State forestry enterprises and co-operative mills press wood chip into pallet blocks. People now lift these by hand from a conveyor onto pallets, layer by layer, and their backs suffer. The mills are buying jointly, by open tender, a six-axis palletizing robot arm with a layer gripper.

The blocks arrive as eight rows lying tightly side by side on flat ground. Chip is porous, and only the tops and the row ends are free. Thin sheets lie between layers, and the same machine must place them. A layer must stay gripped if air or power fails. Mills keep their own spares, so any air cylinders must follow published standards. Halls are dusty and unheated.

The maker is a machine builder with its own foundry. It cannot grind gear teeth, and there is no money for dedicated dies.

| Item | Target or limit |
|---|---|
| Volume | 200 a year |
| Flange | 210 kg; ISO 9409-1-125-6-M10 |
| Load under the gripper | 100 kg |
| Everyday layer | eight rows, each 1,360 × 35 × 78 mm; 20 kg in all |
| Hold on that layer | 3 g, with one row 6 mm short |
| Reach, turning centre to layer centre | 2.0 m, layer's underside 0.2 to 1.1 m above the floor |
| 90° swing with a layer | 1.5 s |
| Unevenness of the stack | 15 mm |
| Gripper length | 1.9 m at most |
| Plot for the fixed base, sockets included | 1.05 × 0.75 m |
| Mass with gripper | 1,600 kg at most |
| Supply | 400 V three-phase, air at 6 bar |
| Life before major overhaul | 1 million layers |
| Works cost without control cabinet | €48,000 |

## Design

**What the layer allows**

Only tops and row ends can be touched, which settles the gripper before the arm.

| Way to grip | Result |
|---|---|
| Suction on the tops | 20 kg at 3 g needs only 1.5 kPa over 1,360 × 280, but porous chip leaks, so a blower would draw in dust all day |
| Forks underneath | The blocks lie flat, with no gap to enter |
| Squeezing the row ends | Chosen: each row hangs as a flat arch between two jaws |

An arch of rise h needs a thrust of weight × length / 8h. I take 67 of the 78 mm height as rise. At 100 kg a row weighs 12.5 kg and needs 12.5 × 9.81 × 1,360 / (8 × 67) = 311 N just to hang still. A 63 mm cylinder gives 1,870 N, or 234 N a row, and fails. An 80 mm one gives 377 N a row, which holds only 1.2 g. A 100 mm one gives 4,712 N, or 589 N a row.

A rigid jaw would miss a short row, so each row has its own sprung finger at each end. Two springs of 14 N/mm push each finger. A row 6 mm short keeps 515 N, which holds a 20 kg layer to 8 g.

**Jaws that close on the centre**

One fixed jaw would shift the layer along its rows as it closed. Two jaws, each with its own cylinder and 80 mm of stroke, are tied by two racks and a pinion. They open to 1,436 mm, 38 mm clear of each row end. The thrust acts 291 mm below the cylinder, and carriages 132 mm apart take 4,712 × 291 / (2 × 132) = 5.2 kN each. Hence two size 20 rails under each end of the beam. The carriages sweep 290 mm, so each rail is 300 mm long. Rails of 660 mm would add 4 × 0.36 m × 2.2 kg/m = 3.2 kg, or 3 kg net of the metal milled from the beam for them, and could overload the flange by as much.

The beam is aluminium box section, 150 × 140, because the flange's 210 kg must cover gripper and load. It hangs on four 63 mm cylinders with 20 mm of stroke. Their standard rods end 18 mm short of the bars across the beam, so a steel spacer fills each gap. At full pressure they pull with 7.0 kN; at low pressure the beam sinks and yields to the height of the stack. Four suction cups on two-stage cylinders reach 25 mm below the fingertips, so the fingers stay clear of the sheet.

**Holding up the arm**

The lower arm is 1,075 mm long, and the forearm 1,280 mm with a 225 mm offset. At J2's full lean of 76°, wrist, gripper and load (290 kg) stand 2.32 m ahead of J2: 6.6 kN m. With the arm's own estimated weight it comes to about 10.9 kN m.

| Way to carry it | Result |
|---|---|
| Motor and reducer alone | Nearly twice the size used at J3, against the cost aim |
| Counterweight 0.6 m behind J2 | 6.1 kN m needs about 1,040 kg and breaks the mass limit |
| Spring balancer | Chosen: 27.3 kN × 0.223 m = 6.1 kN m |

Three nested springs pull with 16 kN at the upright arm and 27 kN at full lean. They are soft and much preloaded, to keep the change of stress small over a million layers. At full lean they carry about 770 MPa before the coil's curvature is counted, so the wire is 54SiCr6, peened and preset by a spring maker.

**Where the wrist motors sit**

Three 12 kg motors at the wrist would add 36 × 9.81 × 1.24 m = 0.44 kN m to J2, which has none to spare. They sit at the elbow instead, behind the gearbox, and drive through three concentric shafts in the forearm. The price is a longer gear train.

**Torque, axis by axis**

| Axis | Needs, kN m | Motor and train give, kN m | Reducer, kN m |
|---|---|---|---|
| J1 | acceleration only | 30 × 47 × 106/26 × 0.85 = 4.9; 12.2 peak | 4.9 |
| J2 | near 45° of lean, 9.1 less the balancer's 20.9 kN × 0.202 m = 4.9; 6.1 with the wrist straight (estimates) | 30 × 236 × 0.85 = 6.0 | 6.1 |
| J3 | 290 kg × 9.81 × 1.28 m + 0.8 own = 4.4; 5.6 with the wrist straight | 6.0 | 6.1 |
| J4, J5 | 1.16, load 649 mm and gripper 485 mm from J5 | 12 × 2 × 75 × 0.85 = 1.53, held to 1.33 | 1.6; 1.4 |
| J6 | acceleration only; the layer is centred | 12 × 105 × 0.85 = 1.07, held to 0.71 | 0.78 |

The reducers' own main bearings carry the axes; J5 has a further ball bearing at its far cheek. In the forearm tube, 152 mm outside and 120 mm inside, an estimated 3.8 kN m at the elbow end, with the wrist straight, gives 18 MPa standing still.

The cost aim decides against a closer-fitting motor for each axis. J1 to J3 share one motor, J4 to J6 another, and J2 and J3 share one reducer.

**Pieces and how they are made**

At 200 a year, patterns and sand cores pay and dies do not.

| Pieces | Material | Process and what it asks |
|---|---|---|
| Base, turret, lower arm, elbow, wrist, balancer can | ductile iron | Sand cast and machined: draft, core holes, 3 mm on machined faces |
| Forearm | aluminium A356 | Sand cast, turned and milled |
| Spur gears | 16MnCr5 | Hobbed and case-hardened; the servo gears' flanks are ground by a gear maker |
| J4 and J5 shafts | C45 | Drawn tube, turned and ground |
| Balancer rod, finger pins | 42CrMo4 | Ground and hard-chromed |
| Jaws | S235 | Laser-cut and welded, then faced for the carriages |
| Beam | aluminium 6063-T6 | Sawn; all rail seats milled in one set-up |
| The arm's sheet covers and cable clamps | S235 | Laser-cut, bent where needed |
| Springs | spring steel | Coiled, ends ground |

Bought: motors with brakes, reducers, bearings, mitre gears, rails, valve terminal, and jaw and float cylinders to ISO 15552 and ISO 21287.

**Cables and hoses**

The harness rises through an 80 mm bore on J1's axis. Single wires and thin screened pairs lie loose in a sleeve there, because they must twist. On the wrist the conduit is clamped to every link, so each loop follows one axis.

**Assembly and service**

Base, J1 reducer and turret come first, then lower arm and elbow. The forearm follows with its shafts built in, then its motors, the J4 reducer and the wrist. Cable clamps and covers go on next, and the arm's harness goes in after its last clamp. The balancer is closed under a press and pinned with the arm upright. The connector panel and the gripper come last. Motors unbolt from outside, J2's once the motor guard is off, and each grease bath has its own nipple.

**Check against the brief**

The changes asked for below are not in the model yet: it still has the cups' telescopic cylinders, the beam as a single box section and J5's stops for the bare wrist, and it has no fence.

| Target | Verdict |
|---|---|
| 210 kg flange, standard face | Face met. Load to be tested, and met by the sum with nothing to spare: the gripper is estimated at 107 to 110 kg, which with 100 kg makes 207 to 210 kg, so it must be weighed. Before release it must weigh no more than 110 kg with the cups' new cylinders and guides too |
| 100 kg load | Missed at full speed: one short row is held only to 1.6 g, which an emergency stop can exceed. Heavy loads must move slowly, to be tested in emergency stops and power cuts with 100 kg. The brakes bite as hard at low speed, only for less time, so these tests must set the speed. The controller must cap it by the load, and each robot must be delivered with a fence, whose interlocked gate keeps people clear of a falling row |
| Layer held at 3 g | 8 g worked out; to be tested |
| Reach | Met: J2 at 21° and J5 at 85° for the top layer, 33° and 48° for the lowest |
| 90° swing | About 1.1 s from 95°/s and an estimated 1,300 kg m²; to be tested |
| Uneven stack | Met for differences in height, 20 mm. The guide posts keep the beam from tilting, so a sloping stack is to be tested |
| Sheets | Reach met with the two-stage cylinders, to be worked out again for those that replace them; pick-up to be tested |
| Gripper length | Met, 1,720 mm |
| Base plot | Met, 928 × 640 mm |
| Mass | Met, 1,350 kg estimated |
| Air or power failure | Check valves hold the jaws and brakes hold the arm; to be tested |
| Standard cylinders | Missed in part: the jaws' and the float's are standard, but the cups' telescopic ones follow no such standard. Before release the cups' must give way to cylinders that wholly follow a published standard, with guides that keep their rods from turning; room and weight have to be worked out |
| No dedicated dies | Missed for the beam: its box has 6 mm sides and a 12 mm top and bottom, which is no stock section, so as drawn it needs an extrusion die. Before release it must be welded from stock flats before its rail seats are milled, and its strength beside the welds, where the rail screws sit, has to be worked out |
| Supply | Met, 400 V and 6 bar |
| Dust and cold | To be tested; the arm's gears run in sealed baths, but the gripper's rails and racks lie open underneath |
| 1 million layers | To be tested |
| €48,000 | Not costed, and the fence with its gate counts too; shared motors and reducers, sand castings and laser-cut jaws serve it |

Weak spots:
- With full load and the wrist straight, J2 needs about 6.1 kN m near 45° of lean, just over the 6.0 that its motor can hold for long. The arm may pass through this pose but not wait in it on the motor, so the controller must be set to put J2's brake on whenever it stops there, and each nest of springs is matched under the press.
- The forearm casting needs a T6 heat treatment from outside.
- The long gripper meets the forearm past 100° on J5, so the controller stops it at 95°. The model's range of 125° and the hard stops at about 127° are the bare wrist's, and don't guard the gripper. This stays open: the wrist's neck needs taller stops that end J5's travel between 95° and 100°, and their size has to be worked out.
- At the ends of the wrist's ranges the conduit bends tighter than is good for a long life.

design.py (build123d, millimetres) builds the pieces and their assembly, and ends with product, the parts list, where each made piece names the folder of its shop programs. Its other words: bodies: what moves as one, the first standing still; joins: how the copies of a body hold; joints: a tree, each at 0 in the pose drawn; stops: copies that meet at the end of a range; loops: pins that close a linkage; couples: gears, screws, belts and cables; followers: pushed along until they touch; springs: their two ends; order: each copy with the way it comes from, and how far; show: about six seconds of the product at work; stands: false if it is held, hung or bolted down; mounted: what a wall, door or bench holds; pushed: stays until it is moved on; yearly: how many are made in a year; spec: the ratings, loads, sizes and flows of such a product; drives: what moves each axis; tools: tool points with their payload; harnesses: wires and cables with their ends, holds and runs, cut to length. Part 1 of 7:

FILE: design.py
"""Six-axis handling arm of the 210 kg class, with a clamp that takes rows of pallet blocks by their ends, and four slip-sheet cups."""

import functools
import math
import re
from collections import defaultdict, namedtuple

from build123d import *


# ---------------------------------------------------------------- axes and pose
SHOULDER_X, SHOULDER_Z = 312, 670
ARM_LENGTH = 1075
FOREARM_Z, FOREARM_LENGTH = 225, 1280
FLANGE_X = 235
HEADING = -90  # the arm points to -y
J1_POSE, J2_POSE, J3_POSE = -52, 14, 1.5  # J3: forearm above level
BEAM_HEADING = 54
BEAM_CLOCKING = 60  # on the flange: it puts the working pose in the middle of what the conduit allows
J6_POSE = BEAM_CLOCKING - BEAM_HEADING
J1_RANGE, J2_RANGE, J3_RANGE = (-180, 180), (-60, 76), (-72, 170)
J4_RANGE, J5_RANGE, J6_RANGE = (-360, 360), (-125, 125), (-360, 360)  # the bare wrist's; the conduit follows them, and the long beam clears the forearm to J5 = 100, so with it the controller stops J5 at 95

# ---------------------------------------------------------------- shop sizes
STOCK = 3  # on machined faces of castings
DRAFT, CAST_FILLET = 1.5, 4
LEAD_IN = 0.5
PILOT_PLAY = 0.12  # comes off the spigot
SLIP_PLAY = 0.02
PRESS = 0.02  # comes off the bore
BUSH_PRESS = 0.04  # s6 in H7
RING_PRESS = 0.01  # k5, under a bearing's inner ring
RUNNING_PLAY = 0.08
THREAD_PITCH = {3: 0.5, 4: 0.7, 5: 0.8, 6: 1, 8: 1.25, 10: 1.5, 12: 1.75, 16: 2}
CLEARANCE = {3: 3.4, 4: 4.5, 5: 5.5, 6: 6.6, 8: 9, 10: 11, 12: 13.5, 16: 17.5}
COUNTERBORE = {4: 8, 5: 10, 6: 11, 8: 15, 10: 18, 12: 20, 16: 26}
CAP_HEAD = {3: (5.5, 2.5), 4: (7, 3), 5: (8.5, 4), 6: (10, 5), 8: (13, 6), 10: (16, 8), 12: (18, 10), 16: (24, 14)}  # ISO 4762: head, socket
O_CORD, O_GROOVE_W, O_GROOVE_DEPTH = 3, 4, 2.4

# ---------------------------------------------------------------- motors and reducers
Key = namedtuple("Key", "width height length seat way")  # seat and way: the depths t1 in the shaft and t2 in the hub
MAIN_KEY, WRIST_KEY, NARROW_KEY = Key(10, 8, 63, 5, 3.3), Key(8, 7, 25, 4, 3.3), Key(5, 5, 14, 3, 2.3)  # DIN 6885-1
WIDE_KEY = Key(8, 5, 25, 3.1, 2)  # DIN 6885-3, the low form for tubes
Motor = namedtuple("Motor", "name side flange length pilot circle screw shaft reach key cap torque")
MAIN_MOTOR = Motor("Main motor", side=174, flange=18, length=232, pilot=114.3, circle=200, screw=12, shaft=35, reach=79, key=MAIN_KEY, cap=84, torque=30)
WRIST_MOTOR = Motor("Wrist motor", side=130, flange=14, length=205, pilot=110, circle=145, screw=8, shaft=24, reach=40, key=WRIST_KEY, cap=76, torque=12)
MOTOR_SPIGOT, MOTOR_SHOULDER, MOTOR_BEARING, END_PLATE, CAP_HEIGHT = 5, 8, 17, 13, 50
POWER_SOCKET_BACK, SOCKET_HEIGHT, ENCODER_SOCKET_BACK = 35, 14, 32

# z = 0 is the case's seat, face the output face; race: the main bearings' outside
Reducer = namedtuple("Reducer", "name flange thick circle pilot spigot body race face lip output ring bore ratio")
J1_REDUCER = Reducer("J1 reducer", flange=460, thick=72, circle=430, pilot=390, spigot=15, body=400, race=360, face=80, lip=5, output=350, ring=300, bore=136, ratio=47)
MAIN_REDUCER = Reducer("Main reducer", flange=370, thick=30, circle=344, pilot=316, spigot=20, body=316, race=286, face=140, lip=8, output=280, ring=240, bore=32, ratio=236)
J4_REDUCER = Reducer("J4 reducer", flange=245, thick=36, circle=224, pilot=200, spigot=35, body=204, race=186, face=50, lip=12, output=180, ring=150, bore=62, ratio=75)
J5_REDUCER = Reducer("J5 reducer", flange=242, thick=14, circle=222, pilot=196, spigot=8, body=196, race=184, face=58, lip=6, output=176, ring=156, bore=32, ratio=75)
J6_REDUCER = Reducer("J6 reducer", flange=200, thick=22, circle=180, pilot=150, spigot=5, body=164, race=134, face=70, lip=18, output=160, ring=125, bore=17, ratio=105)
EFFICIENCY, PEAK_SHARE = 0.85, 2.5  # of a whole train; what a reducer bears in speeding up
SPEEDS = {"J1": 95, "J2": 90, "J3": 95, "J4": 120, "J5": 120, "J6": 190}
WRIST_MOMENTS = {"J4": 1333, "J5": 1333, "J6": 706}  # allowed; the trains give 1530, 1530 and 1070
FACE_RINGS = {J1_REDUCER: 200, MAIN_REDUCER: 200, J4_REDUCER: 125, J5_REDUCER: 125}  # O-rings in the output faces
INPUT_COLLAR = (6, 10, 16)  # proud of the bore, from, to
TOOL_PILOT, TOOL_PILOT_DEPTH = 80, 8  # ISO 9409-1-125-6-M10, its 10 mm dowel at 0 degrees
DOWELS = {"Dowel": (10, 20), "Rack dowel": (6, 16)}
TOOL_SCREWS = [*range(30, 360, 60), 60, 120, 240, 300]

# ---------------------------------------------------------------- base
BASE_TOP, BASE_PARTING, BASE_FOOT, BASE_ROOF, BASE_CEILING = 170, 4, 45, 160, 135
BASE_REAR, BASE_FRONT, BASE_HALF = -370, 350, 320
BASE_DRUM, BASE_WALL, TUNNEL_HALF, SIDE_BLOCK_HALF = 245, 20, 170, 112
FOOT_AT, FOOT_PAD = 250, 120
ANCHOR_HOLE, ANCHOR_NEAR, ANCHOR_FAR = 24, 222, 278  # for M20
BASE_DOWELS, DOWEL_PILOT = [(-150, -285), (150, -285), (150, 285), (-150, 285)], 9  # opened on site
PIPE_D, PIPE_BORE, PIPE_FLANGE, PIPE_FLANGE_T, PIPE_CIRCLE, PIPE_LENGTH = 90, 80, 126, 8, 110, 212
BOX_DEPTH, BOX_HALF, BOX_FLOOR, BOX_TOP = 170, 270, 10, 250
BOX_REAR, BOX_MIDDLE, BOX_SCREWS = BASE_REAR - BOX_DEPTH, (0, (BOX_FLOOR + BOX_TOP) / 2), [(-158, 55), (158, 55), (-120, 145), (120, 145)]
PANEL, PANEL_WINDOW, PANEL_SCREWS = (528, 228, 6), (480, 184, 10), (504, 206)
SHEET, PANEL_T = 3, 4
SOCKET_Y, SOCKET_Z, SOCKET_CUT, SOCKET_SCREWS = (-100, 85), 110, (36, 86), (32, 103)  # size 16 B bulkhead housings
BATTERY_Y, BATTERY_Z, BATTERY_CASE, BATTERY_FLANGE, BATTERY_SCREWS = 185, 150, 78, 104, 90
CELL_D, CELL_LENGTH, CELL_PITCH = 34, 61, 36  # IEC R20
AIR_INLET_Y, EARTH_Y, INLET_Z = 150, -170, 60
LOCK_WASHER = (6.4, 11, 0.7)  # DIN 6798 A
EARTH_SCREWS = {"power earth": (90, 145), "signal earth": (-90, 145), "panel earth": (142, 145)}
EARTH_BAR, EARTH_BAR_AT, EARTH_BAR_SCREWS, EARTH_WAYS, EARTH_PITCH = (10, 80, 10), (158, 106), 68, 6, 9  # one way for each motor

# ---------------------------------------------------------------- turret
SHOULDER = (SHOULDER_X, SHOULDER_Z)
TURRET_SEAT = BASE_TOP + J1_REDUCER.face
SKIRT_R, SKIRT_TOP, DRUM_R, DECK_UNDER, DECK_TOP = 275, 282, 212, 335, 360
SKIRT_RIBS, RIB = {-45: 290, -30: 290, -15: 330, 0: 330, 15: 330, 30: 290, 75: 290, 180: 252, 210: 252}, 12  # angle: reach
DECK = [(230, -200, 60), (385, -80, 120), (385, 140, 120), (170, 340, 40), (-110, 416, 40), (-315, 416, 20), (-295, -10, 60), (-200, -200, 40)]
GUARD_PAD_X, GUARD_PAD_Y = 150, -255
J1_MOTOR_Y, J1_MOTOR_Z, SEAL_TOP = -165, 450, 368
J1_INLET, J1_DRAIN, J1_DRAIN_ANGLE = (-160, -55), (86, 244, 151), 45  # grease goes in over the reducer and leaves under it, by a drilling in the base (from, to, height)
J2_SEAT, MOTOR_TO_SEAT, CHEEK_R, TURRET_PARTING = 100, 130, 232, 54
SHROUD = [(0, -33), (146, -33, 8), (152, -82, 5), (170, -82, 8), (192, 46, 14), (CHEEK_R - 1, 46, 5), (CHEEK_R, TURRET_PARTING), (CHEEK_R - 1.5, 97, 5), (191, 97), (189, J2_SEAT + STOCK), (0, J2_SEAT + STOCK)]
SHROUD_SLOPE = [(-86, 505), (-48, 735, 400), (-36, 805, 60), (15, 866), (-120, 866), (-120, 505)]
CHEEK_FOOT = [(120, 345, 10), (372, 345, 10), (462, 600, 20), (150, 600, 20)]
CHEEK_FRAME = [(200, 838, 10), (-275, 820, 40), (-388, 665, 62), (-285, 540, 60), (-285, 345, 10), (-140, 345, 10), (-140, 735, 70), (95, 735, 70), (95, 345, 10), (200, 345, 10)]
GIRDER, GIRDER_WALL, GIRDER_R = (-282, -132, 270, 434), 14, 22  # rear, front, underside, top of the box that carries the trunnion post's 5.3 kN m into drum and cheek
GIRDER_HOLE, GIRDER_HOLE_Y = 60, 325  # in its floor, for the core and as a drain
TRUNNION_POST = [(-302, 262, 30), (-112, 262, 30), (-112, 445, 40), (-190, 520, 80), (-256, 728, 50), (-365, 728, 56), (-365, 625, 50), (-302, 510, 80)]
STOP_ANGLE, STOP_R, BUFFER_D, BUFFER_T = 131, 270, 50, 10
STOP_HOLES = range(15, 121, 15)
GUARD_Y, GUARD_REAR, GUARD_FRONT, GUARD_TOP = -335, -185, 400, 770
GUARD_RETURN, GUARD_SLOPE, GUARD_WINDOW = 48, (260, 30), (-150, 150, 480, 580, 20)
TURRET_COVER = [(-275, 420, 6), (-132, 420, 6), (-132, 632, 6), (-62, 632, 6), (-62, 800, 6), (-140, 800, 6), (-275, 545, 20)]
FRAME_FACE, TURRET_COVER_SCREWS, FRAME_HOLES, LIFTING_PAD, LIFTING_HOLES = 10, [(-119, 775), (-252, 544), (-165, 440)], [(-17, 796), (30, 796)], 3, [(-262, 787), (-212, 787)]
FOOT_FACES, CORE_HOLE_AT, CORE_HOLE, CORE_COVER_D, CORE_COVER_CIRCLE, FOOT_HOLE = (-76, 94), (205, 412), 54, 84, 70, (414, -30, 465)

# ---------------------------------------------------------------- hard stops and zero marks
OVERRUN = 2  # degrees from the controller's limit to the hard stop
SWING_R, SWING_Z, SWING_W, SWING_LENGTH, SWING_T, SWING_ANGLE, SWING_PIN = 260, 85, 40, 128, 25, 27, (20, 70)  # J1's stop tips over, so the turret has a full turn
SWING_BLOCK, SWING_TOP = (205, 298, -85, 85), 150
DOG_HALF, DOG_FLANGE, DOG_LENGTH, DOG_ROOT, DOG_TIP, DOG_SCREWS = 75, 18, 78, 23, 13, (-62, -40, 40, 62)
MARK_ANGLE, MARK_BLOCK, MARK_TIP = 1, (240, 322, -56, 0), 70  # the arm's block carries J2's zero plate, and meets the rear buffer
REAR_STOP_ANGLE, REAR_STOP_R, REAR_STOP_Y, SMALL_BUFFER_D = 90 - MARK_ANGLE - J2_RANGE[0] + OVERRUN, 285, 82, 30
J3_LUG_R, J3_LUG_TIP, J3_LUG_ROOT, ELBOW_LUG_TIP, ELBOW_LUG_T = (203, 255), 182, 240, 212, 44
J3_STOP_ANGLES = J3_RANGE[0] - OVERRUN, J3_RANGE[1] + OVERRUN - 270  # of the arm's two buffers; the elbow's lugs stand ahead of J3 and over it
NECK_PAD, NECK_PAD_X, NECK_PAD_Z = (50, 30, 3), -120, 46.5  # J5's buffers
ZERO_PLATE, ZERO_SCREWS, ZERO_LINE, ZERO_DOT = (36, 12, 1), 24, 0.3, 3
J1_MARK_Z, J2_MARK, J3_MARK, J4_MARK_ANGLE, J5_MARK_Y = 208, (82.5, 216, 253), (14, 186, 214, 146), -50, 130  # J2: angle, radii; J3: offset, radii, the elbow's pad

# ---------------------------------------------------------------- gears
Gear = namedtuple("Gear", "module teeth width bore hub length key journal", defaults=(None, ()))  # journal: a bearing's shoulder and seat, as (diameter, end)
J1_GEAR = Gear(2.5, 106, width=22, bore=102, hub=0, length=22)
J1_PINION = Gear(2.5, 26, width=26, bore=MAIN_MOTOR.shaft, hub=54, length=144, key=MAIN_KEY, journal=((58, 40), (55 + RING_PRESS, 58)))
J1_GEAR_Z, J1_GEAR_CIRCLE, PINION_BORE = 300, 118, (333, 362)
J4_GEAR = Gear(2, 64, width=18, bore=48, hub=72, length=36, key=WIDE_KEY)
J5_GEAR = Gear(2, 64, width=18, bore=30, hub=54, length=31, key=WIDE_KEY)
J6_GEAR = Gear(2, 48, width=18, bore=15, hub=39, length=29, key=NARROW_KEY)  # J6's whole ratio is in its reducer, so its mitres carry 8 N m, and 20 at the peak
GEAR_STEP = 33
J4_PINION, J5_PINION, J6_PINION = (Gear(2, teeth, width=18, bore=WRIST_MOTOR.shaft, hub=40, length=42 + k * GEAR_STEP, key=WRIST_KEY) for k, teeth in ((2, 32), (1, 32), (0, 48)))
CROSS_GEAR = Gear(2, 50, width=10, bore=15, hub=28, length=16, key=NARROW_KEY)
JAW_PINION = Gear(2, 18, width=25, bore=18, hub=28, length=30)  # one cylinder's whole thrust gives 310 MPa at its roots, and 195 at the rack's
BACKLASH, RACK_BACKLASH, PRESSURE_ANGLE = 0.1, 0.2, 20  # what comes off each tooth; the servo gears run at 10 to 17 m/s, so their flanks are ground after hardening
Mitre = namedtuple("Mitre", "module teeth face bore hub back shoulder", defaults=((),))  # shoulder: for a bearing on the hub, as (diameter, end)
LARGE_MITRE, SMALL_MITRE = Mitre(2.5, 24, face=10, bore=30, hub=45, back=80, shoulder=(50, 42)), Mitre(2.5, 16, face=9, bore=15, hub=26, back=32)
LARGE_KEY_AT, SMALL_KEY_AT, SMALL_MITRE_FRONT = 65, 25, 16
CROSS_KEY_AT, CROSS_GEAR_END = 75, 83
DRAW_WASHER_D, DRAW_WASHER_T, INPUT_GEAR_LENGTH = 46, 6, 132

# ---------------------------------------------------------------- balancer
TRUNNION_X, BALANCER_Y, BALANCER_LEVER = -307, 207, 225
CAN_R, CAN_BORE_R, CAN_REAR, CAN_FRONT, CAN_MOUTH = 146, 128, -200, 255, 150
CAN_FLOOR = -186
CAN_BOSS, CAN_BOSS_D = CAN_R, 60  # low bosses and no foot lugs, so that the can swings in the lathe
LID_T, LID_BOSS, LID_CIRCLE, CAN_COVER_D, CAN_COVER_CIRCLE = 25, 35, 274, 196, 174
ROD_D, ROD_THREAD, ROD_PITCH, ROD_LENGTH, ROD_END = 40, 33, 2, 417, 38  # length between its shoulders
ROD_NOSE, EYE_THREAD = 21, 34  # thread before the eye and in it
ROD_TIP = ROD_LENGTH + ROD_NOSE + EYE_THREAD
PISTON_D, PISTON_T, PISTON_BOSS, PISTON_PINS = 255, 27, 80, 58
PISTON_SEAT, LID_SEAT, LID_SPIGOT = 14, 13, 5  # the floors of the grooves that centre each spring
GUIDE_RING, GUIDE_RING_AT, GUIDE_TUBE = (2 * CAN_BORE_R - 3.1, 2 * CAN_BORE_R - 0.1, 9.7), (2.5, 12.5), (98, 104, 160)
EYE_R, EYE_WIDTH, EYE_SHANK = 34, 50, 95
PIVOT_D, BUSH_D, BUSH_LENGTH, LONG_BUSH = 40, 46, 15, 50
TRUNNION_D, TRUNNION_HALF, TRUNNION_GAP, PIN_CAP_D, PIN_CAP_T, PIN_CIRCLE = 50, 205, 153, 92, 10, 72
Coil = namedtuple("Coil", "wire outer coils free")
# A soft nest with much preload, so that it lasts: it pulls with 16 kN at the upright arm and 27 kN at full lean
BALANCER_SPRINGS = {"Outer spring": Coil(21, 246, 7.5, 755), "Middle spring": Coil(17, 192, 9.75, 745), "Inner spring": Coil(14, 144, 12.25, 655)}  # the middle one is wound left-handed
BALANCER_WIRE = "54SiCr6, hardened and tempered, 1700 MPa"

# ---------------------------------------------------------------- lower arm
J3_SEAT, ARM_PARTING, ARM_WALL, HUB_PLATE, HUB_GAP = 190, 252, 11, 32, 2
LOWER_HUB_R, UPPER_HUB_R, CUP_R, RECESS_R = 186, 197, 166, 150
ARM_ROWS = [  # height, rear, front, inner side, outer side, corner radius
    (20, -160, 170, 140, 280, 20), (100, -150, 180, 138, 281, 22), (180, -122, 188, 136, 294, 28), (260, -86, 192, 118, 320, 34),
    (340, -64, 194, 108, 346, 36), (420, -57, 194, 119, 370, 36), (500, -57, 194, 136, 380, 36), (580, -57, 194, 155, 381, 36),
    (660, -57, 194, 176, 381, 36), (740, -59, 194, 197, 381, 32), (820, -72, 194, 216, 381, 26), (900, -104, 192, 224, 381, 22),
    (980, -140, 188, 225, 380, 20), (1060, -165, 180, 225, 378, 20)]
FORK = [(-100, 170, 10), (-290, 48, 56), (-290, -52, 56), (-100, -140, 10)]
FORK_INNER, FORK_OUTER, FORK_GAP = 150, 280, 56
LUG_ANGLE, LUG_NEAR, LUG_FAR, LUG_T, LUG_TIP = 51, 240, 312, 54, 32
CABLE_X, LOW_CLAMP_Z, LOW_CLAMP_Y, HIGH_CLAMP_Z, ARM_FACE = 68, 275, 335, 850, 386
PLATE_Z, PLATE_W, PLATE_H, PLATE_SCREWS, CHANNEL_W = 560, 160, 250, (124, 214), 64
ARM_BOSSES = [(-32, 455), (168, 455), (-32, 705), (168, 705), (-40, 885), (165, 865)]
CLAMP_GAP, LINER_BORE, CLAMP_SCREWS, CLAMP_W = {"Base cable clamp": 42, "Cable clamp": 34, "Loop clamp": 56}, {"Base cable clamp": 34.5, "Cable clamp": 28.5, "Loop clamp": 50}, 84, 44
GREASE_PORT = (20, 62)
SPARE_CLAMPS, SPARE_SCREWS = {385: 374, 788: 385}, (92, 24)  # height: face of the pads for the user's cable clamps, whose holes are blanked with screws
INNER_BOSSES, RIM_BOSSES = [(112, 103, 328), (150, 103, 318), (83, 206, 804)], [(0, 286, -170), (-158, 286, 42)]
REAR_PADS = [(420, 500, 178), (535, 600, 198)]  # from, to, inner edge
CLIP_PAD, CLIP_PAD_SCREWS = (158, 299, 178), 18  # for a user's hose clip, blanked with screws

# ---------------------------------------------------------------- elbow and forearm
FOREARM_AXIS = (0, FOREARM_Z)
ELBOW_PARTING, GEARBOX_REAR, GEARBOX_WALL, GEARBOX_FRONT, GEARBOX_R = 170, 140, 165, 300, 146
WRIST_MOTOR_R, WRIST_MOTOR_ANGLES = 96, {"J4": 45, "J5": 135, "J6": 225}
MOTOR_PLATE = [(-140, 85, 20), (-140, 365, 20), (140, 365, 20), (140, 215, 20), (10, 85, 20)]
COLUMN_RIGHT, COLUMN_LEFT, COLUMN_FOOT, COLUMN_FRONT = -112, 150, -100, 290
WEB_TOP, SIDE_PAD_X, SIDE_PAD_Y, SIDE_PAD_Z = 208, 232, -120, (-52, 56)
ELBOW_WEB = [(40, -180, 10), (270, -92, 30), (270, WEB_TOP, 30), (90, WEB_TOP, 30), (40, 180, 10)]
OUTLET_AT, OUTLET_PLATE, OUTLET_SCREWS = (15, -15), (190, 120), (166, 96)
OUTLETS, ELBOW_PORTS = [(-35, -15), (35, -15)], [(-144, 0), (-50, -135)]
COLUMN_BOSSES, GEARBOX_INLET = [(170, 30), (170, -14), (170, -76)], (228, -138, 150)
ELBOW_RIBS, ELBOW_RIB, ELBOW_RIB_TIP = (130, 230), (160, 194, -12, 12), 124
WEB_FLOOR, WEB_COVER, WEB_COVER_AT = 166, (52, 72), (233, -44)
FOREARM_PILOT, FOREARM_CIRCLE, FOREARM_FLANGE, FOREARM_END = 200, 264, 22, 1000
ROOT_WASHER = (13, 24, 3)  # EN 14399-6, hardened: a screw's 65 kN press the flange's turned back with 210 MPa
TUBE_R, TUBE_WALL, FOREARM_PADS, PAD_TOP = 76, 12, (425, 596, 764), 88
SHAFT_BEARING_X = 292
Shaft = namedtuple("Shaft", "d bore start end")
J4_SHAFT, J5_SHAFT, J6_SHAFT = Shaft(55, 38, 238, 1005), Shaft(35, 20, 205, 1243), Shaft(15, 0, 155, 1264)
J4_JOURNAL, J5_JOURNAL, J4_NECK, J4_KEY_X = 50, 30, 960, 985
WRIST_BEARING_X = FOREARM_END + J4_REDUCER.face
STEADY_X, STEADY_LENGTH, STEADY_PLAY = 720, 20, 0.3  # a greased bush at mid-span, in the J5 tube's drawn bore, keeps the J6 shaft from whirling
BEARINGS = {"6202": (15, 35, 11), "6002": (15, 32, 9), "6306": (30, 72, 19), "6806": (30, 42, 7), "6010": (50, 80, 16), "6810": (50, 65, 7), "6011": (55, 90, 18), "6909": (45, 68, 12)}
NEEDLE_BEARING, THRUST_BEARING = (15, 21, 14), (15.04, 28, 4)  # HK 1514 RS, AXK 1528
NEEDLE_SPAN = 45  # two needle bearings hold the J6 shaft square behind its mitre
NEEDLE_X = (J5_SHAFT.start, J5_SHAFT.end - NEEDLE_BEARING[2] - NEEDLE_SPAN, J5_SHAFT.end - NEEDLE_BEARING[2])
Circlip = namedtuple("Circlip", "d groove thick back gap lug wide hole")  # its groove's diameter and width; the ring; its two lugs
CIRCLIPS = {"Circlip": Circlip(14.3, 1.1, 1, 2.2, 3.3, 3.6, 3.4, 1.7), "Circlip 30": Circlip(28.6, 1.6, 1.5, 3.5, 4.2, 5, 4, 2), "Circlip 50": Circlip(47, 2.15, 2, 5.1, 6.3, 6.9, 5, 2.5),  # DIN 471
            "Snap ring": Circlip(14.3, 1.1, 1, 1.35, 1.6, 0, 0, 0), "Snap ring 45": Circlip(43.8, 1.6, 1.5, 2.3, 3, 0, 0, 0)}
SEALS = {"Pipe seal": (PIPE_D, 110, 12), "J4 shaft seal": (J4_SHAFT.d, 72, 8), "J5 shaft seal": (J5_SHAFT.d, J4_REDUCER.bore, 7), "Cheek seal": (50, 65, 7)}  # DIN 3760
SHIM, END_WASHER = (15, 21, 1), (6.4, 18, 1.6)  # DIN 988, ISO 7093
J6_GROOVES = (J6_SHAFT.start + BEARINGS["6202"][2] + SHIM[2], STEADY_X - CIRCLIPS["Snap ring"].groove, STEADY_X + STEADY_LENGTH + 0.2, FOREARM_LENGTH - SMALL_MITRE.back - CIRCLIPS["Circlip"].groove)
FOREARM_WEB, KEEPER_CIRCLE, BELL_PORT = (914, 932), 94, (948, 100)  # the web closes the J4 reducer's grease bath
GEARBOX_PORT_X, GEARBOX_RING, J6_POCKET = 215, 215, (56, 197)  # the pocket for J6's pinion: radius, end

# ---------------------------------------------------------------- wrist
WRIST_SEAT = FOREARM_END + J4_REDUCER.face - FOREARM_LENGTH
WRIST_FLANGE_R, WRIST_FLANGE_T, NECK_R, NECK_SHIFT, BARREL_R, BARREL_END = 108, 25, 46, 5, 50, -44
NECK_BORE, NECK_END = BEARINGS["6909"][1], -36  # bored in line with the seat at its mouth; the bearing behind the J5 mitre's teeth floats in it
NECK_CORE, MITRE_GROOVE = NECK_BORE - 2 * STOCK, LARGE_MITRE.shoulder[1] + BEARINGS["6909"][2]
J5_FACE, J5_FLANGE_T, REGISTER, BARREL_FLARE = 100, 19, 3, 66
J5_SEAT = J5_FACE + J5_REDUCER.face
RING_INNER, RING_FACE, RING_R, COVER_T = 112, J5_SEAT - J5_REDUCER.thick, 122, 18
PLUG_RECESS_D, PLUG_SEAT = 28, COVER_T - 1
J6_SEAT = FLANGE_X - J6_REDUCER.face
CHEEK_INNER, CHEEK_FLOOR, CHEEK_FACE = -46, -60, -84
CHEEK_COVER_T, CHEEK_BEVEL, CHEEK_POCKET, CHEEK_SINK = 7, 6, 2, 4
GASKET_T, GASKET_FITTED = 1, 0.8
MITRE_SPACER = (31, 35, -WRIST_SEAT - BEARINGS["6306"][2] - CIRCLIPS["Circlip 30"].thick - LARGE_MITRE.back)
SEAL_BOSS_D, SEAL_BOSS_END, CHEEK_SLOT, NECK_PORT_X, PITCH_PORT = 78, -50, -53, -145, (143, 12)
CHEEK_ROOT, PITCH_CHEEK = ([(-r, 1 - r, r - 2), (161, -r - 5, 22), (161, r + 5, 22), (-r, r - 1, r - 2)] for r in (82, 71))  # the cheek tapers to its cover
CHEEK_SCREWS = [(-62, 0), (-25, 57), (-25, -57), (50, 63), (50, -63), (128, 64), (128, -64)]
PITCH_ROWS = [(65, 5, 4), (136, 102, 56), (J6_SEAT - 2, 102, 56)]  # along J6, half height, corner radius
PITCH_SIDE, WRIST_PAD_X, WRIST_PAD_TOP, WRIST_PAD_LEAN = RING_FACE - 4, WRIST_SEAT + 12, 126, 20
CROSS_X, GEAR_POCKET = 100, 108
CARTRIDGE_D, CARTRIDGE_NOSE, CARTRIDGE_FLANGE, CARTRIDGE_FLANGE_T, CARTRIDGE_CIRCLE = 50, 33, 78, 6, 64
CARTRIDGE_BACK = CARTRIDGE_FLANGE_T - CHEEK_FLOOR
CROSS_SHAFT = Shaft(15, 0, SMALL_MITRE_FRONT, 86)

# ---------------------------------------------------------------- gripper; z = 0 is the tool flange
ADAPTER_D, ADAPTER_T, ADAPTER_BORE, ADAPTER_SPIGOT = 160, 35, 64, TOOL_PILOT_DEPTH - 2
DOWEL_SLOT = (14, DOWELS["Dowel"][0] + SLIP_PLAY, 12)  # a spigot centres each face of the adapter, so its dowel only clocks it
TOP_PLATE, TOP_CORNER, TOP_CHAMFER = (590, 400, 25), 12, 0.5
TOP_WINDOWS = [((0, -122), 296, 72), ((0, 122), 296, 72), ((-160, 0), 80, 80), ((160, 0), 80, 80)]  # middle, length, width
PLATE_UNDER = -ADAPTER_T - TOP_PLATE[2]
BEAM_HALF, BEAM_W, BEAM_H, BEAM_TOP, BEAM_SIDE, BEAM_CHORD = 860, 150, 140, -180, 6, 12
BEAM_UNDER = BEAM_TOP - BEAM_H
# The beam hangs on four short cylinders. Full pressure under their pistons holds it up against their caps; with little, it sinks and yields to an uneven stack.
FLOAT_X, FLOAT_Y, FLOAT_STROKE, FLOAT_BAR = 250, 148, 20, (60, 324, 25)
FLOAT_SIDE, FLOAT_BORE, FLOAT_LENGTH, FLOAT_CAP, FLOAT_SCREWS, FLOAT_ROD = 75.5, 63, 49 + FLOAT_STROKE, 16, 56.5, 16  # ISO 21287
FLOAT_GROOVE, FLOAT_PORT, FLOAT_FITTING = (5, 4, 26), 9, 12  # the grooves: width, depth, pitch
BAR_TOP, BAR_SCREWS = BEAM_TOP + FLOAT_BAR[2], 36
FLOAT_REACH = 8  # of the standard rod, drawn in
FLOAT_SPACER = (20, PLATE_UNDER - BAR_TOP - FLOAT_LENGTH - FLOAT_REACH)  # fills the rest, down to the bar
GUIDE_LENGTH, GUIDE_SPIGOT, GUIDE_HOUSING_D, GUIDE_CIRCLE = PLATE_UNDER + FLOAT_STROKE - BAR_TOP, 20, 80, 63  # two posts take the side loads off the rods
UNDER_SLOT = (170, 835, 54)  # from, to, width
DECK_PLATE, DECK_SPACERS, SPACER_LENGTH, SPACER_FLATS, SPACER_STUD = (296, 220, 6), (62, 130), 100, 10, 10
BEAM_WINDOWS = [(295, 412, 90), (430, 565, 36), (625, 835, 100)]  # the middle one is the driver's, the others save weight
SIGNAL_BAR, SIGNAL_BAR_AT, SIGNAL_BAR_SCREWS, SIGNAL_LENS, SIGNAL_PITCH = (280, 16, 20), (-150, -194), 244, (55, 2, 12), 78
SIGNAL_LENSES = [Pos(k * SIGNAL_PITCH, SIGNAL_BAR[1] / 2, SIGNAL_BAR[2] / 2) for k in (-1, 0, 1)]
END_PLATE_T, STAY_X, STAY_D = 15, 771, 24
RAIL_Y, RAIL_FROM, RAIL_LENGTH, RAIL_PITCH, RAIL_W, RAIL_H = 52, 480, 300, 60, 20, 17.5  # the carriages sweep 290
RAIL_SEAT_W, RAIL_SEAT_DEPTH = 24, 2  # milled in one set-up; each rail is set against its seat's inner wall
RAIL_Z = BEAM_UNDER + RAIL_SEAT_DEPTH
CARRIAGE, CARRIAGE_SCREWS, CARRIAGE_X = (77.5, 44, 30), (36, 32), (603, 735)
JAW_FROM, JAW_TO, JAW_HALF, JAW_T, JAW_STROKE = 560, 812, 146, 10, 80
JAW_SEAT_W, JAW_SEAT_T = 156, 9  # the band that is faced after welding, for carriages, driver and rack
JAW_SEAT = RAIL_Z - CARRIAGE[2]
JAW_TOP = JAW_SEAT - JAW_SEAT_T + JAW_T
BACK_X, BACK_T, BACK_H, GUSSET_T = 776, 12, 77, 5
GUSSET = [(-39, 0), (36, 0), (16, -87, 3), (-2, -87, 3)]
FINGER, FINGER_X, FINGER_Z, FINGER_PITCH, FINGERS, FINGER_TRAVEL = (18, 33, 76), 718, -414, 35, 8, 12
PIN_D, PIN_COLLAR, PIN_THREAD, PIN_STUD, PIN_END = 10, 16, 8, 10, 18
FINGER_PINS = {"Finger pin": (-420, RUNNING_PLAY), "Floating pin": (-388, 0.6)}  # height, play: the lower guides, and the upper stops the finger turning with 0.3 of pitch to spare
FINGER_BUSH_D, FINGER_GUIDE = 14, 45
FINGER_SPRING, FINGER_GAP = Coil(3.2, 28, 5, 55), BACK_X - FINGER_X - FINGER[0]  # sixteen take the cylinder's thrust at half their travel; a row 6 short keeps 515 of its 589 N
GROOVE_PITCH, GROOVE_W, GROOVE_DEPTH = 9, 3, 1
# The rows hang between the jaws as a flat arch of 67 rise. A full charge of pressed chip, 1360 x 280 x 78, weighs 20 kg, and its shortest row holds to 8 g;
# 60 kg hold to 2.7 g, and the 100 kg that the arm has to spare to 1.6 g.
CYLINDER_X, CYLINDER_Z, CYLINDER_SIDE, CYLINDER_BORE, CYLINDER_CAP, CYLINDER_SCREWS = 608, -123, 110, 100, 48, 89  # ISO 15552
CYLINDER_LENGTH, CYLINDER_COLLAR, COLLAR_LENGTH, CYLINDER_PORT = 138 + JAW_STROKE, 55, 38, (20, 12)  # the ports: from the ends, under the axis
CYLINDER_ROD, CYLINDER_THREAD, ROD_SHOULDER, ROD_STUD = 25, 20, 51, 40
AIR_BAR, PAYLOAD = 6, 100  # the flange's 210 kg less the clamp, rounded
JAW_FORCE = round(AIR_BAR / 10 * math.pi / 4 * CYLINDER_BORE ** 2)
FLOAT_FORCE = 4 * round(AIR_BAR / 10 * math.pi / 4 * (FLOAT_BORE ** 2 - FLOAT_ROD ** 2))
MOUNT, MOUNT_BORE, MOUNT_SCREWS, MOUNT_GRIP = (38, 146, 110), 57, (19, 126), 88  # the cylinder is lined up with the rails on its screws
DRIVER, DRIVER_T = [(3, 0), (150, 0), (150, 64, 8), (0, 148, 10), (0, 245, 6), (-ROD_STUD, 245, 6), (-ROD_STUD, 108, 10)], 25
DRIVER_SCREWS, JAW_TOOLING = (578, 640, 694), [(600, -112), (600, 112), (700, -112), (700, 112)]
RACK_W, RACK_H, RACK_FROM, RACK_TO, RACK_GAPS, RACK_PLAY = 12, 25, -32, 668, range(-3, 17), 0.1
RACK_SCREWS, RACK_DOWELS = range(572, 657, 28), (586, 642)
RACK_LINE, RACK_PITCH = JAW_PINION.module * JAW_PINION.teeth / 2, math.pi * JAW_PINION.module
RACK_Y = RACK_LINE - JAW_PINION.module + RACK_W / 2
PINION_BUSH, PINION_FLOAT, STUB_SPIGOT, SPIGOT_LENGTH = (16, JAW_PINION.bore + BUSH_PRESS, 25), 0.4, 14, 10
STUB_LENGTH = JAW_PINION.length + PINION_FLOAT
PINION_HOUSING, PINION_HOUSING_SCREWS = (48, 96, 42), (28, 78)
HOOD_FROM, HOOD_TO, HOOD_TOP, HOOD_HEM, HOOD_T = 488, 826, -66, -206, 2
TRAY, TRAY_UNDER, TRAY_BARS, BAR = (310, 286, 28), -375, (-135, 40, 135), (20, 46)
CUP_X, CUP_Y, CUP_D, CUP_HEIGHT, CUP_STAGE = 342, 120, 84, 38, 70  # two stages take the cups 25 past the finger tips, onto a sheet of any size
HAT_HALF, HAT_TOP, HAT_SHOULDER, HAT_FOOT, HAT_OUT, HAT_IN, HAT_W, EAR = 36, -118, -222, -320, 102, 144, 80, (44, 116, 5)
HAT = [(-HAT_IN, HAT_FOOT), (-HAT_IN, HAT_SHOULDER), (-HAT_HALF, HAT_SHOULDER), (-HAT_HALF, HAT_TOP), (HAT_HALF, HAT_TOP), (HAT_HALF, HAT_SHOULDER), (HAT_OUT, HAT_SHOULDER), (HAT_OUT, HAT_FOOT)]
EAR_SCREWS, NUT_BAR = 62, (20, 84, 10)
LIFT_SIDE, LIFT_LENGTH, LIFT_SCREWS, LIFT_ROD, LIFT_PORT, LIFT_CAP = 39.5, 119, 26, 6, 8, 14
LIFT_BORES, LIFT_RODS, SLEEVE_CAP = (32, 20), (25, 10), 8  # of the two stages
SENSOR, SENSOR_AT, SENSOR_SCREWS, SENSOR_ARM = (24, 58, 18), (320, 190, -364), 32, 30
CUP_PLATE, CUP_POST_D, CUP_POST_H, CUP_POST_X = (128, 60, 6), 10, 44, 52
CUPS = {"cup 1": (-1, -1), "cup 2": (1, -1), "cup 3": (1, 1), "cup 4": (-1, 1)}
TERMINAL, MODULES, MODULE_PITCH, PORT_ROWS, PORT_RISE = (300, 64, 66), 13, 20, (21, 50), 3
PORTS = {"lower": (6, 3, 1), "lift": (6, 3, 0), "vacuum": (6, 4, 0), "float": (10, 4, 1), "open": (10, 5, 0), "close": (10, 5, 1), "switch": ("M8 3", 6, 0),
         "sensor": ("M8 3", 6, 1), "lamp": ("M8 4", 6, 1), "supply": (10, 5, 0), "bus": ("M12 8", 6, 1)}  # hose or socket, module from the middle, row
FITTINGS, SOCKETS = {6: 12, 10: 17}, {"M8 3": 8, "M8 4": 8, "M12 8": 12}  # across
FINGER_GROOVES = (7, 3)
HOOD_NOTCH, HOOD_TAB, HOOD_SCREWS_X, HOOD_SCREW_Z = -122, (724, 792), (555, 770), BEAM_TOP - BEAM_CHORD / 2
BEAM_CENTRE, BEAM_INSIDE = (0, BEAM_TOP - BEAM_H / 2), (BEAM_W - 2 * BEAM_SIDE, BEAM_H - 2 * BEAM_CHORD)
JAW_SWITCH_AT, JAW_SWITCH_REACH, SWITCH_PLUG = (588, -276), 55, (-24, 22)
EDGE_SCREWS = (567, 627, 664, 784)  # they blank the holes for a guard strip
JAW_TARGETS = {"left jaw": 0, "right jaw": JAW_STROKE}  # the stroke at which a steel screw head stands 1.5 before each switch

# ---------------------------------------------------------------- cable brackets and plugs
BRACKET_T, BRACKET_W, CLAMP_T = 5, 110, 2
HARNESS_HOLE, HARNESS_Z, HARNESS_WINDOW = 46, 83, (110, 70, 8)  # every plug and socket passes the window beside the bundle
GLAND_PLATE, GLAND_SCREWS = (70, 28, 150), [(12, 38), (62, 38), (62, 122)]  # one half: width, foot, top
BASE_BRACKET = [(0, 150), (0, 104), (70, 104)]
PIPE_BRACKET = [(50, 0), (0, 0), (0, 90), (-60, 90)][::-1]
TURRET_BRACKET, TURRET_CLAMP_Z = [(-80, 0), (0, 0), (0, 159)], 107
ELBOW_BRACKET = [(110, 148, 6), (230, 148, 6), (230, 235, 20), (135, 298, 10), (110, 260, 10)]
CONDUIT_D, CONDUIT_CLAMP, CONDUIT_SCREWS, CONDUIT_FOOT = 40, (84, 30, 60), 64, 9
CONDUIT_BRACKET, WRIST_CLAMP = (-112, 11, -44, 44, 8), (-68, -18)  # the clamp on it: place, turn
HOLDER_FROM, HOLDER_LENGTH, HOLDER_T, HOLDER_REAR, HOLDER_KNEE, HOLDER_FACE, HOLDER_SLANT = 126, 76, 22, -46, -10, 58, 18
HOLDER_SCREWS, HOLDER_CLIP = [(150, -37), (150, -19)], (33, 216, 11)  # the clip: along the slanted face, along J6, and its rise in degrees
HUB_CLIP = (97, -45, -45)  # on the top plate, low enough to pass under the holder: x, y, turn
Clip = namedtuple("Clip", "bore width foot")
CLIPS, CLIP_T, CONDUIT_CLIP_SCREWS = {"Branch clip": Clip(20, 12, 19), "Conduit clip": Clip(39, 30, 31)}, 2, (-8, 8)
TIE_MOUNT, TIE_FOOT = (12, 12, 5), 19
SIDE_TIE, BAR_TIE_Y, TOP_TIE = (100, -190), -64, (440, 58)
BUNDLES = {"front": 26, "rear": 18, "bar": 20}  # across, at the ties
BRANCH_CLIPS = {"deck outer": (-100, 190), "deck inner": (-100, 70)}  # they hold the J1 and J2 branch down, 50 under the balancer at its lowest
Plug = namedtuple("Plug", "d rise reach thread pitch stud")
PLUGS = {"Power plug": Plug(30, 24, 50, 24, 1, 4), "Encoder plug": Plug(18, 16, 34, 12, 1, 4), "Small elbow": Plug(10, 10, 18, 5, 0.8, 4), "Cup elbow": Plug(12, 10, 18, 5, 0.8, 4),
         **dict.fromkeys(("Air elbow", "Check valve"), Plug(20, 32, 24, 20.96, 1.814, 10))}  # G1/2
BULKHEAD_THREAD, BULKHEAD_HOLE, BULKHEAD_REACH, SOCKET_INSERT = 16, 16.5, 18, 10
Nut = namedtuple("Nut", "thread pitch flats thick")
NUTS = {"Nut M4": Nut(4, 0.7, 7, 3.2), "Nut M6": Nut(6, 1, 10, 5.2), "Nut M12": Nut(12, 1.75, 18, 10.8), "Panel nut": Nut(BULKHEAD_THREAD, 1, 19, 2.5), "Rod nut": Nut(ROD_THREAD, ROD_PITCH, 50, 16.5)}
GROMMET_HOLE, GROMMET_WALL, GROMMET_LIP = 16, 16, 2
PIPE_RING, PLANET_D = 90, 110

# ---------------------------------------------------------------- turned pieces: start, then steps (diameter, end) outside and inside
Turned = namedtuple("Turned", "start outside inside grooves threads", defaults=((), (), ()))
SPACER_X = WRIST_BEARING_X + BEARINGS["6306"][2]
J5_RELIEF = (J5_JOURNAL - 0.5, SPACER_X + 6, FOREARM_LENGTH - LARGE_MITRE.back - 8)  # the ball bearing passes it freely
FINGER_PIN_END = FINGER_GAP + FINGER_GUIDE
TURNED = {
    "Cable pipe": Turned(0, [(PIPE_FLANGE - PILOT_PLAY, PIPE_FLANGE_T), (PIPE_D, PIPE_LENGTH)], [(PIPE_BORE, PIPE_LENGTH)]),
    "Balancer lid": Turned(-LID_BOSS, [(GUIDE_TUBE[0] - 0.4, -LID_SPIGOT), (2 * CAN_BORE_R + 2 - PILOT_PLAY, 0), (2 * CAN_R - 2, LID_T)], [(BUSH_D, LONG_BUSH - LID_BOSS), (ROD_D + 2, LID_T)]),
    "Balancer piston": Turned(0, [(PISTON_D, PISTON_T), (PISTON_BOSS, ROD_END)], [(ROD_THREAD, ROD_END)], grooves=[(GUIDE_RING[0], *GUIDE_RING_AT)], threads=[(False, ROD_THREAD, ROD_PITCH, ROD_END, 0)]),
    "Balancer rod": Turned(-ROD_END, [(ROD_THREAD, 0), (ROD_D - RUNNING_PLAY, ROD_LENGTH), (ROD_THREAD, ROD_TIP)], grooves=[(30, -4, 0), (30, ROD_LENGTH, ROD_LENGTH + 4)],
                           threads=[(True, ROD_THREAD, ROD_PITCH, -ROD_END, -4), (True, ROD_THREAD, ROD_PITCH, ROD_TIP, ROD_LENGTH + 4)]),
    "Trunnion": Turned(CAN_BOSS - TRUNNION_HALF - BUSH_LENGTH + 1, [(PIVOT_D - RUNNING_PLAY, CAN_BOSS - TRUNNION_HALF + 0.2), (TRUNNION_D - SLIP_PLAY, 0), (PIN_CAP_D, PIN_CAP_T)]),
    "Rod pin": Turned(FORK_INNER - FORK_OUTER + 2, [(PIVOT_D - RUNNING_PLAY, 0), (PIN_CAP_D, PIN_CAP_T)]),
    "Cartridge": Turned(CARTRIDGE_NOSE, [(CARTRIDGE_D, -CHEEK_FLOOR), (CARTRIDGE_FLANGE, CARTRIDGE_BACK)], [(32 - PRESS, CARTRIDGE_NOSE + 9), (28, CARTRIDGE_BACK - 9), (32 - PRESS, CARTRIDGE_BACK)]),
    "Cross shaft": Turned(CROSS_SHAFT.start, [(CROSS_SHAFT.d, CROSS_SHAFT.end)], grooves=[(CIRCLIPS["Circlip"].d, CROSS_GEAR_END, CROSS_GEAR_END + CIRCLIPS["Circlip"].groove)]),
    "Wrist cover": Turned(0, [(2 * RING_R, COVER_T)], [(J5_REDUCER.pilot, J5_REDUCER.spigot + 3), (10, COVER_T)], threads=[(False, 10, 1.5, PLUG_SEAT, J5_REDUCER.spigot + 3)]),
    "Tool adapter": Turned(-ADAPTER_T - ADAPTER_SPIGOT, [(TOOL_PILOT - SLIP_PLAY, -ADAPTER_T), (ADAPTER_D, 0), (TOOL_PILOT - SLIP_PLAY, ADAPTER_SPIGOT)], [(ADAPTER_BORE, ADAPTER_SPIGOT)]),
    "Guide post": Turned(-FLOAT_BAR[2] - SPIGOT_LENGTH, [(GUIDE_SPIGOT - SLIP_PLAY, -FLOAT_BAR[2]), (GUIDE_SPIGOT + BUSH_PRESS, 0), (PIVOT_D - RUNNING_PLAY, GUIDE_LENGTH)]),
    "Guide housing": Turned(0, [(GUIDE_HOUSING_D, LONG_BUSH)], [(BUSH_D, LONG_BUSH)]),
    "Float spacer": Turned(0, [FLOAT_SPACER]),
    **{piece: Turned(-PIN_STUD, [(PIN_THREAD, 0), (PIN_COLLAR, FINGER_GAP - FINGER_TRAVEL), (PIN_D - play, FINGER_PIN_END), (PIN_THREAD, FINGER_PIN_END + PIN_END)],
                     grooves=[(6.2, -2, 0), (6.2, FINGER_PIN_END, FINGER_PIN_END + 2)],
                     threads=[(True, PIN_THREAD, THREAD_PITCH[PIN_THREAD], *span) for span in ((-PIN_STUD, -2), (FINGER_PIN_END + PIN_END, FINGER_PIN_END + 2))]) for piece, (_, play) in FINGER_PINS.items()},
    "Beam stay": Turned(BEAM_SIDE - BEAM_W / 2, [(STAY_D, BEAM_W / 2 - BEAM_SIDE)]),
    "Pinion stub": Turned(-SPIGOT_LENGTH, [(STUB_SPIGOT + BUSH_PRESS, 0), (PINION_BUSH[0] - 2 * SLIP_PLAY, STUB_LENGTH), (STUB_SPIGOT - SLIP_PLAY, STUB_LENGTH + SPIGOT_LENGTH)]),
    "Cup post": Turned(0, [(CUP_POST_D, CUP_POST_H)]),
    "Steady bush": Turned(0, [(J5_SHAFT.bore - STEADY_PLAY, STEADY_LENGTH)], [(J6_SHAFT.d + RUNNING_PLAY, STEADY_LENGTH)]),
    "J4 shaft": Turned(J4_SHAFT.start, [(J4_GEAR.bore - SLIP_PLAY, SHAFT_BEARING_X - 7), (J4_JOURNAL + RING_PRESS, SHAFT_BEARING_X + BEARINGS["6010"][2]), (J4_SHAFT.d, J4_NECK), (J4_JOURNAL - 2 * SLIP_PLAY, J4_SHAFT.end)],
                       grooves=[(CIRCLIPS["Circlip 50"].d, SHAFT_BEARING_X - CIRCLIPS["Circlip 50"].groove, SHAFT_BEARING_X)]),
    "J5 shaft": Turned(J5_SHAFT.start, [(J5_GEAR.bore - SLIP_PLAY, J4_SHAFT.start - 1), (J5_JOURNAL + RING_PRESS, J4_SHAFT.start + BEARINGS["6806"][2]), (J5_JOURNAL + 3, J4_SHAFT.start + 12),
                                        (J5_SHAFT.d, WRIST_BEARING_X), (J5_JOURNAL + RING_PRESS, SPACER_X), (LARGE_MITRE.bore - SLIP_PLAY, J5_SHAFT.end)],
                       grooves=[(CIRCLIPS["Circlip 30"].d, SPACER_X, SPACER_X + CIRCLIPS["Circlip 30"].groove), J5_RELIEF]),
    "J6 shaft": Turned(J6_SHAFT.start, [(J6_SHAFT.d, J6_SHAFT.end)], grooves=[(CIRCLIPS["Circlip"].d, at, at + CIRCLIPS["Circlip"].groove) for at in J6_GROOVES]),
}
SHAFT_SEATS = {"J4 shaft": [(BEARINGS["6806"][1] + SLIP_PLAY, J4_SHAFT.start, J4_SHAFT.start + BEARINGS["6806"][2] + 2)],
               "J5 shaft": [(NEEDLE_BEARING[1] - PRESS, *span) for span in ((J5_SHAFT.start, J5_SHAFT.start + NEEDLE_BEARING[2]), (NEEDLE_X[1], J5_SHAFT.end))], "J6 shaft": []}
ROD_EYE = [(-EYE_SHANK, -25, 2), (-50, -25, 20), (-22, -EYE_R, 30), (EYE_R, -EYE_R, EYE_R - 1), (EYE_R, EYE_R, EYE_R - 1), (-22, EYE_R, 30), (-50, 25, 20), (-EYE_SHANK, 25, 2)]

# ================================================================ features
def spot(axis, u, v, w):
    """The point at (u, v) in the plane across an axis, and at w along it."""
    return Vector({"x": (w, u, v), "y": (u, w, v), "z": (u, v, w)}[axis])


def polar(r, angle, centre=(0, 0)):
    return centre[0] + r * math.cos(math.radians(angle)), centre[1] + r * math.sin(math.radians(angle))


def radial(angle, corners, centre=(0, 0)):
    """Corners (along a ray, to its left) or (along, left, radius), laid at an angle about a centre."""
    return [(*polar(left, angle + 90, polar(along, angle, centre)), *r) for along, left, *r in corners]


def ring_of(circle, count, start=0):
    return [polar(circle / 2, start + 360 * k / count) for k in range(count)]


def grid_of(w, h, centre=(0, 0)):
    return [(centre[0] + i * w / 2, centre[1] + j * h / 2) for i, j in ((-1, -1), (1, -1), (1, 1), (-1, 1))]


def oblong(u0, u1, v0, v1, r=0):
    return [(u0, v0, r), (u1, v0, r), (u1, v1, r), (u0, v1, r)]


def centred(w, h, r=0, centre=(0, 0)):
    return [(u, v, r) for u, v in grid_of(w, h, centre)]


def octagon(flats, r=0):
    return [(*p, r) for p in ring_of(flats / math.cos(math.pi / 8), 8, 22.5)]


def hexagon(flats):
    return ring_of(flats / math.cos(math.pi / 6), 6)


def contour(points, radii):
    """A closed outline through corners, each rounded by its radius."""
    corners, edges = [], []
    for k, (p, r) in enumerate(zip(points, radii)):
        back, on = (points[k - 1] - p).normalized(), (points[(k + 1) % len(points)] - p).normalized()
        half = math.radians(back.get_angle(on)) / 2
        corners.append((p + back * (r / math.tan(half)), p + (back + on).normalized() * (r / math.sin(half) - r), p + on * (r / math.tan(half))) if r else (p,))
    for corner, following in zip(corners, corners[1:] + corners[:1]):
        if len(corner) == 3:
            edges.append(Edge.make_three_point_arc(*corner))
        if (following[0] - corner[-1]).length > 1e-6:
            edges.append(Edge.make_line(corner[-1], following[0]))
    return Wire(edges)


def sketch(axis, corners, level):
    """A face across an axis from corners (u, v) or (u, v, radius)."""
    return Face(contour([spot(axis, *c[:2], level) for c in corners], [sum(c[2:]) for c in corners]))


def prism(axis, corners, start, end, mode=Mode.ADD, edge=0):
    """Extrudes an outline from start to end; edge rounds both of its rims."""
    way = spot(axis, 0, 0, end - start)
    solid = Solid.extrude(sketch(axis, corners, start), way)
    if edge:
        caps = solid.faces().sort_by(Axis((0, 0, 0), way))
        solid = solid.fillet(edge, caps[0].edges() + caps[-1].edges())
    add(solid, mode=mode)


def drafted(axis, corners, start, *ends, edge=0, mode=Mode.ADD):
    """Extrudes an outline from the parting at start to each end, with draft; edge rounds the far rims."""
    for end in ends:
        way, face = spot(axis, 0, 0, end - start), sketch(axis, corners, start)
        if face.normal_at().dot(way) < 0:
            face = sketch(axis, corners[::-1], start)
        solid = Solid.extrude_taper(face, way, DRAFT)
        add(solid.fillet(edge, solid.faces().sort_by(Axis((0, 0, 0), way))[-1].edges()) if edge else solid, mode=mode)


def turned(profile, axis="z", centre=(0, 0), mode=Mode.ADD):
    """Revolves corners (radius, level) or (radius, level, corner radius) about an axis."""
    section = Face(contour([spot(axis, centre[0], centre[1] - c[0], c[1]) for c in profile], [sum(c[2:]) for c in profile]))
    revolve(section, Axis(spot(axis, *centre, 0), spot(axis, 0, 0, 1)), mode=mode)


def barrel(d, start, end, axis="z", centre=(0, 0), bore=0, mode=Mode.ADD):
    turned(oblong(bore / 2, d / 2, start, end), axis, centre, mode)


def boss(d, root, tip, centre):
    """A cast boss along y."""
    turned([(0, root), (d / 2 + abs(tip - root) / 10, root), (d / 2, tip, 2), (0, tip)], "y", centre)


def bored(d, start, end, axis="z", centre=(0, 0), bore=0):
    barrel(d, start, end, axis, centre, bore, Mode.SUBTRACT)


def stepped(outside, inside=(), start=0, lead=LEAD_IN, threaded=()):
    """The half section of a turned piece from steps (diameter, end), with a lead-in on its four rims but for threaded bores."""
    def side(steps, way):
        line = [(d / 2, z) for (d, end), begin in zip(steps, [start] + [s[1] for s in steps]) for z in (begin, end)]
        (r0, z0), (r1, z1) = line[0], line[-1]
        first = line[:1] if 2 * r0 in threaded else [(r0 + way * lead, z0), (r0, z0 + lead)]
        return first + line[1:-1] + (line[-1:] if 2 * r1 in threaded else [(r1, z1 - lead), (r1 + way * lead, z1)])
    return side(outside, -1) + (side(inside, 1)[::-1] if inside else [(0, outside[-1][1]), (0, start)])


def bent(axis, path, thick, start, end):
    """A strip of sheet along a path, its metal to the left of it, bent at 1.5 thicknesses inside."""
    points, radius, near, far = [Vector(*p) for p in path], 1.5 * thick, [], []
    ways = [(b - a).normalized() for a, b in zip(points, points[1:])]
    for p, before, after in zip(points, ways[:1] + ways, ways + ways[-1:]):
        turn, mean = before.cross(after).Z, before + after
        q = p + Vector(-mean.Y, mean.X) * (thick / (1 + before.dot(after)))
        near.append((p.X, p.Y, (radius + thick * (turn > 0)) * bool(turn)))
        far.append((q.X, q.Y, (radius + thick * (turn < 0)) * bool(turn)))
    prism(axis, near + far[::-1], start, end)


def blend(part):
    """Fillets the corner between the last feature and what was there."""
    fillet(part.edges(Select.NEW), CAST_FILLET)


# Machined features by piece. Each place has its z out of the metal: at the mouth of a hole, on the floor of a seat or flat.
Bore = namedtuple("Bore", "place d depth through thread pitch threaded sink reamed")
Seat = namedtuple("Seat", "name place d inner height fits")
Flat = namedtuple("Flat", "name place w h r height")
HOLES, SEATS = defaultdict(list), defaultdict(list)
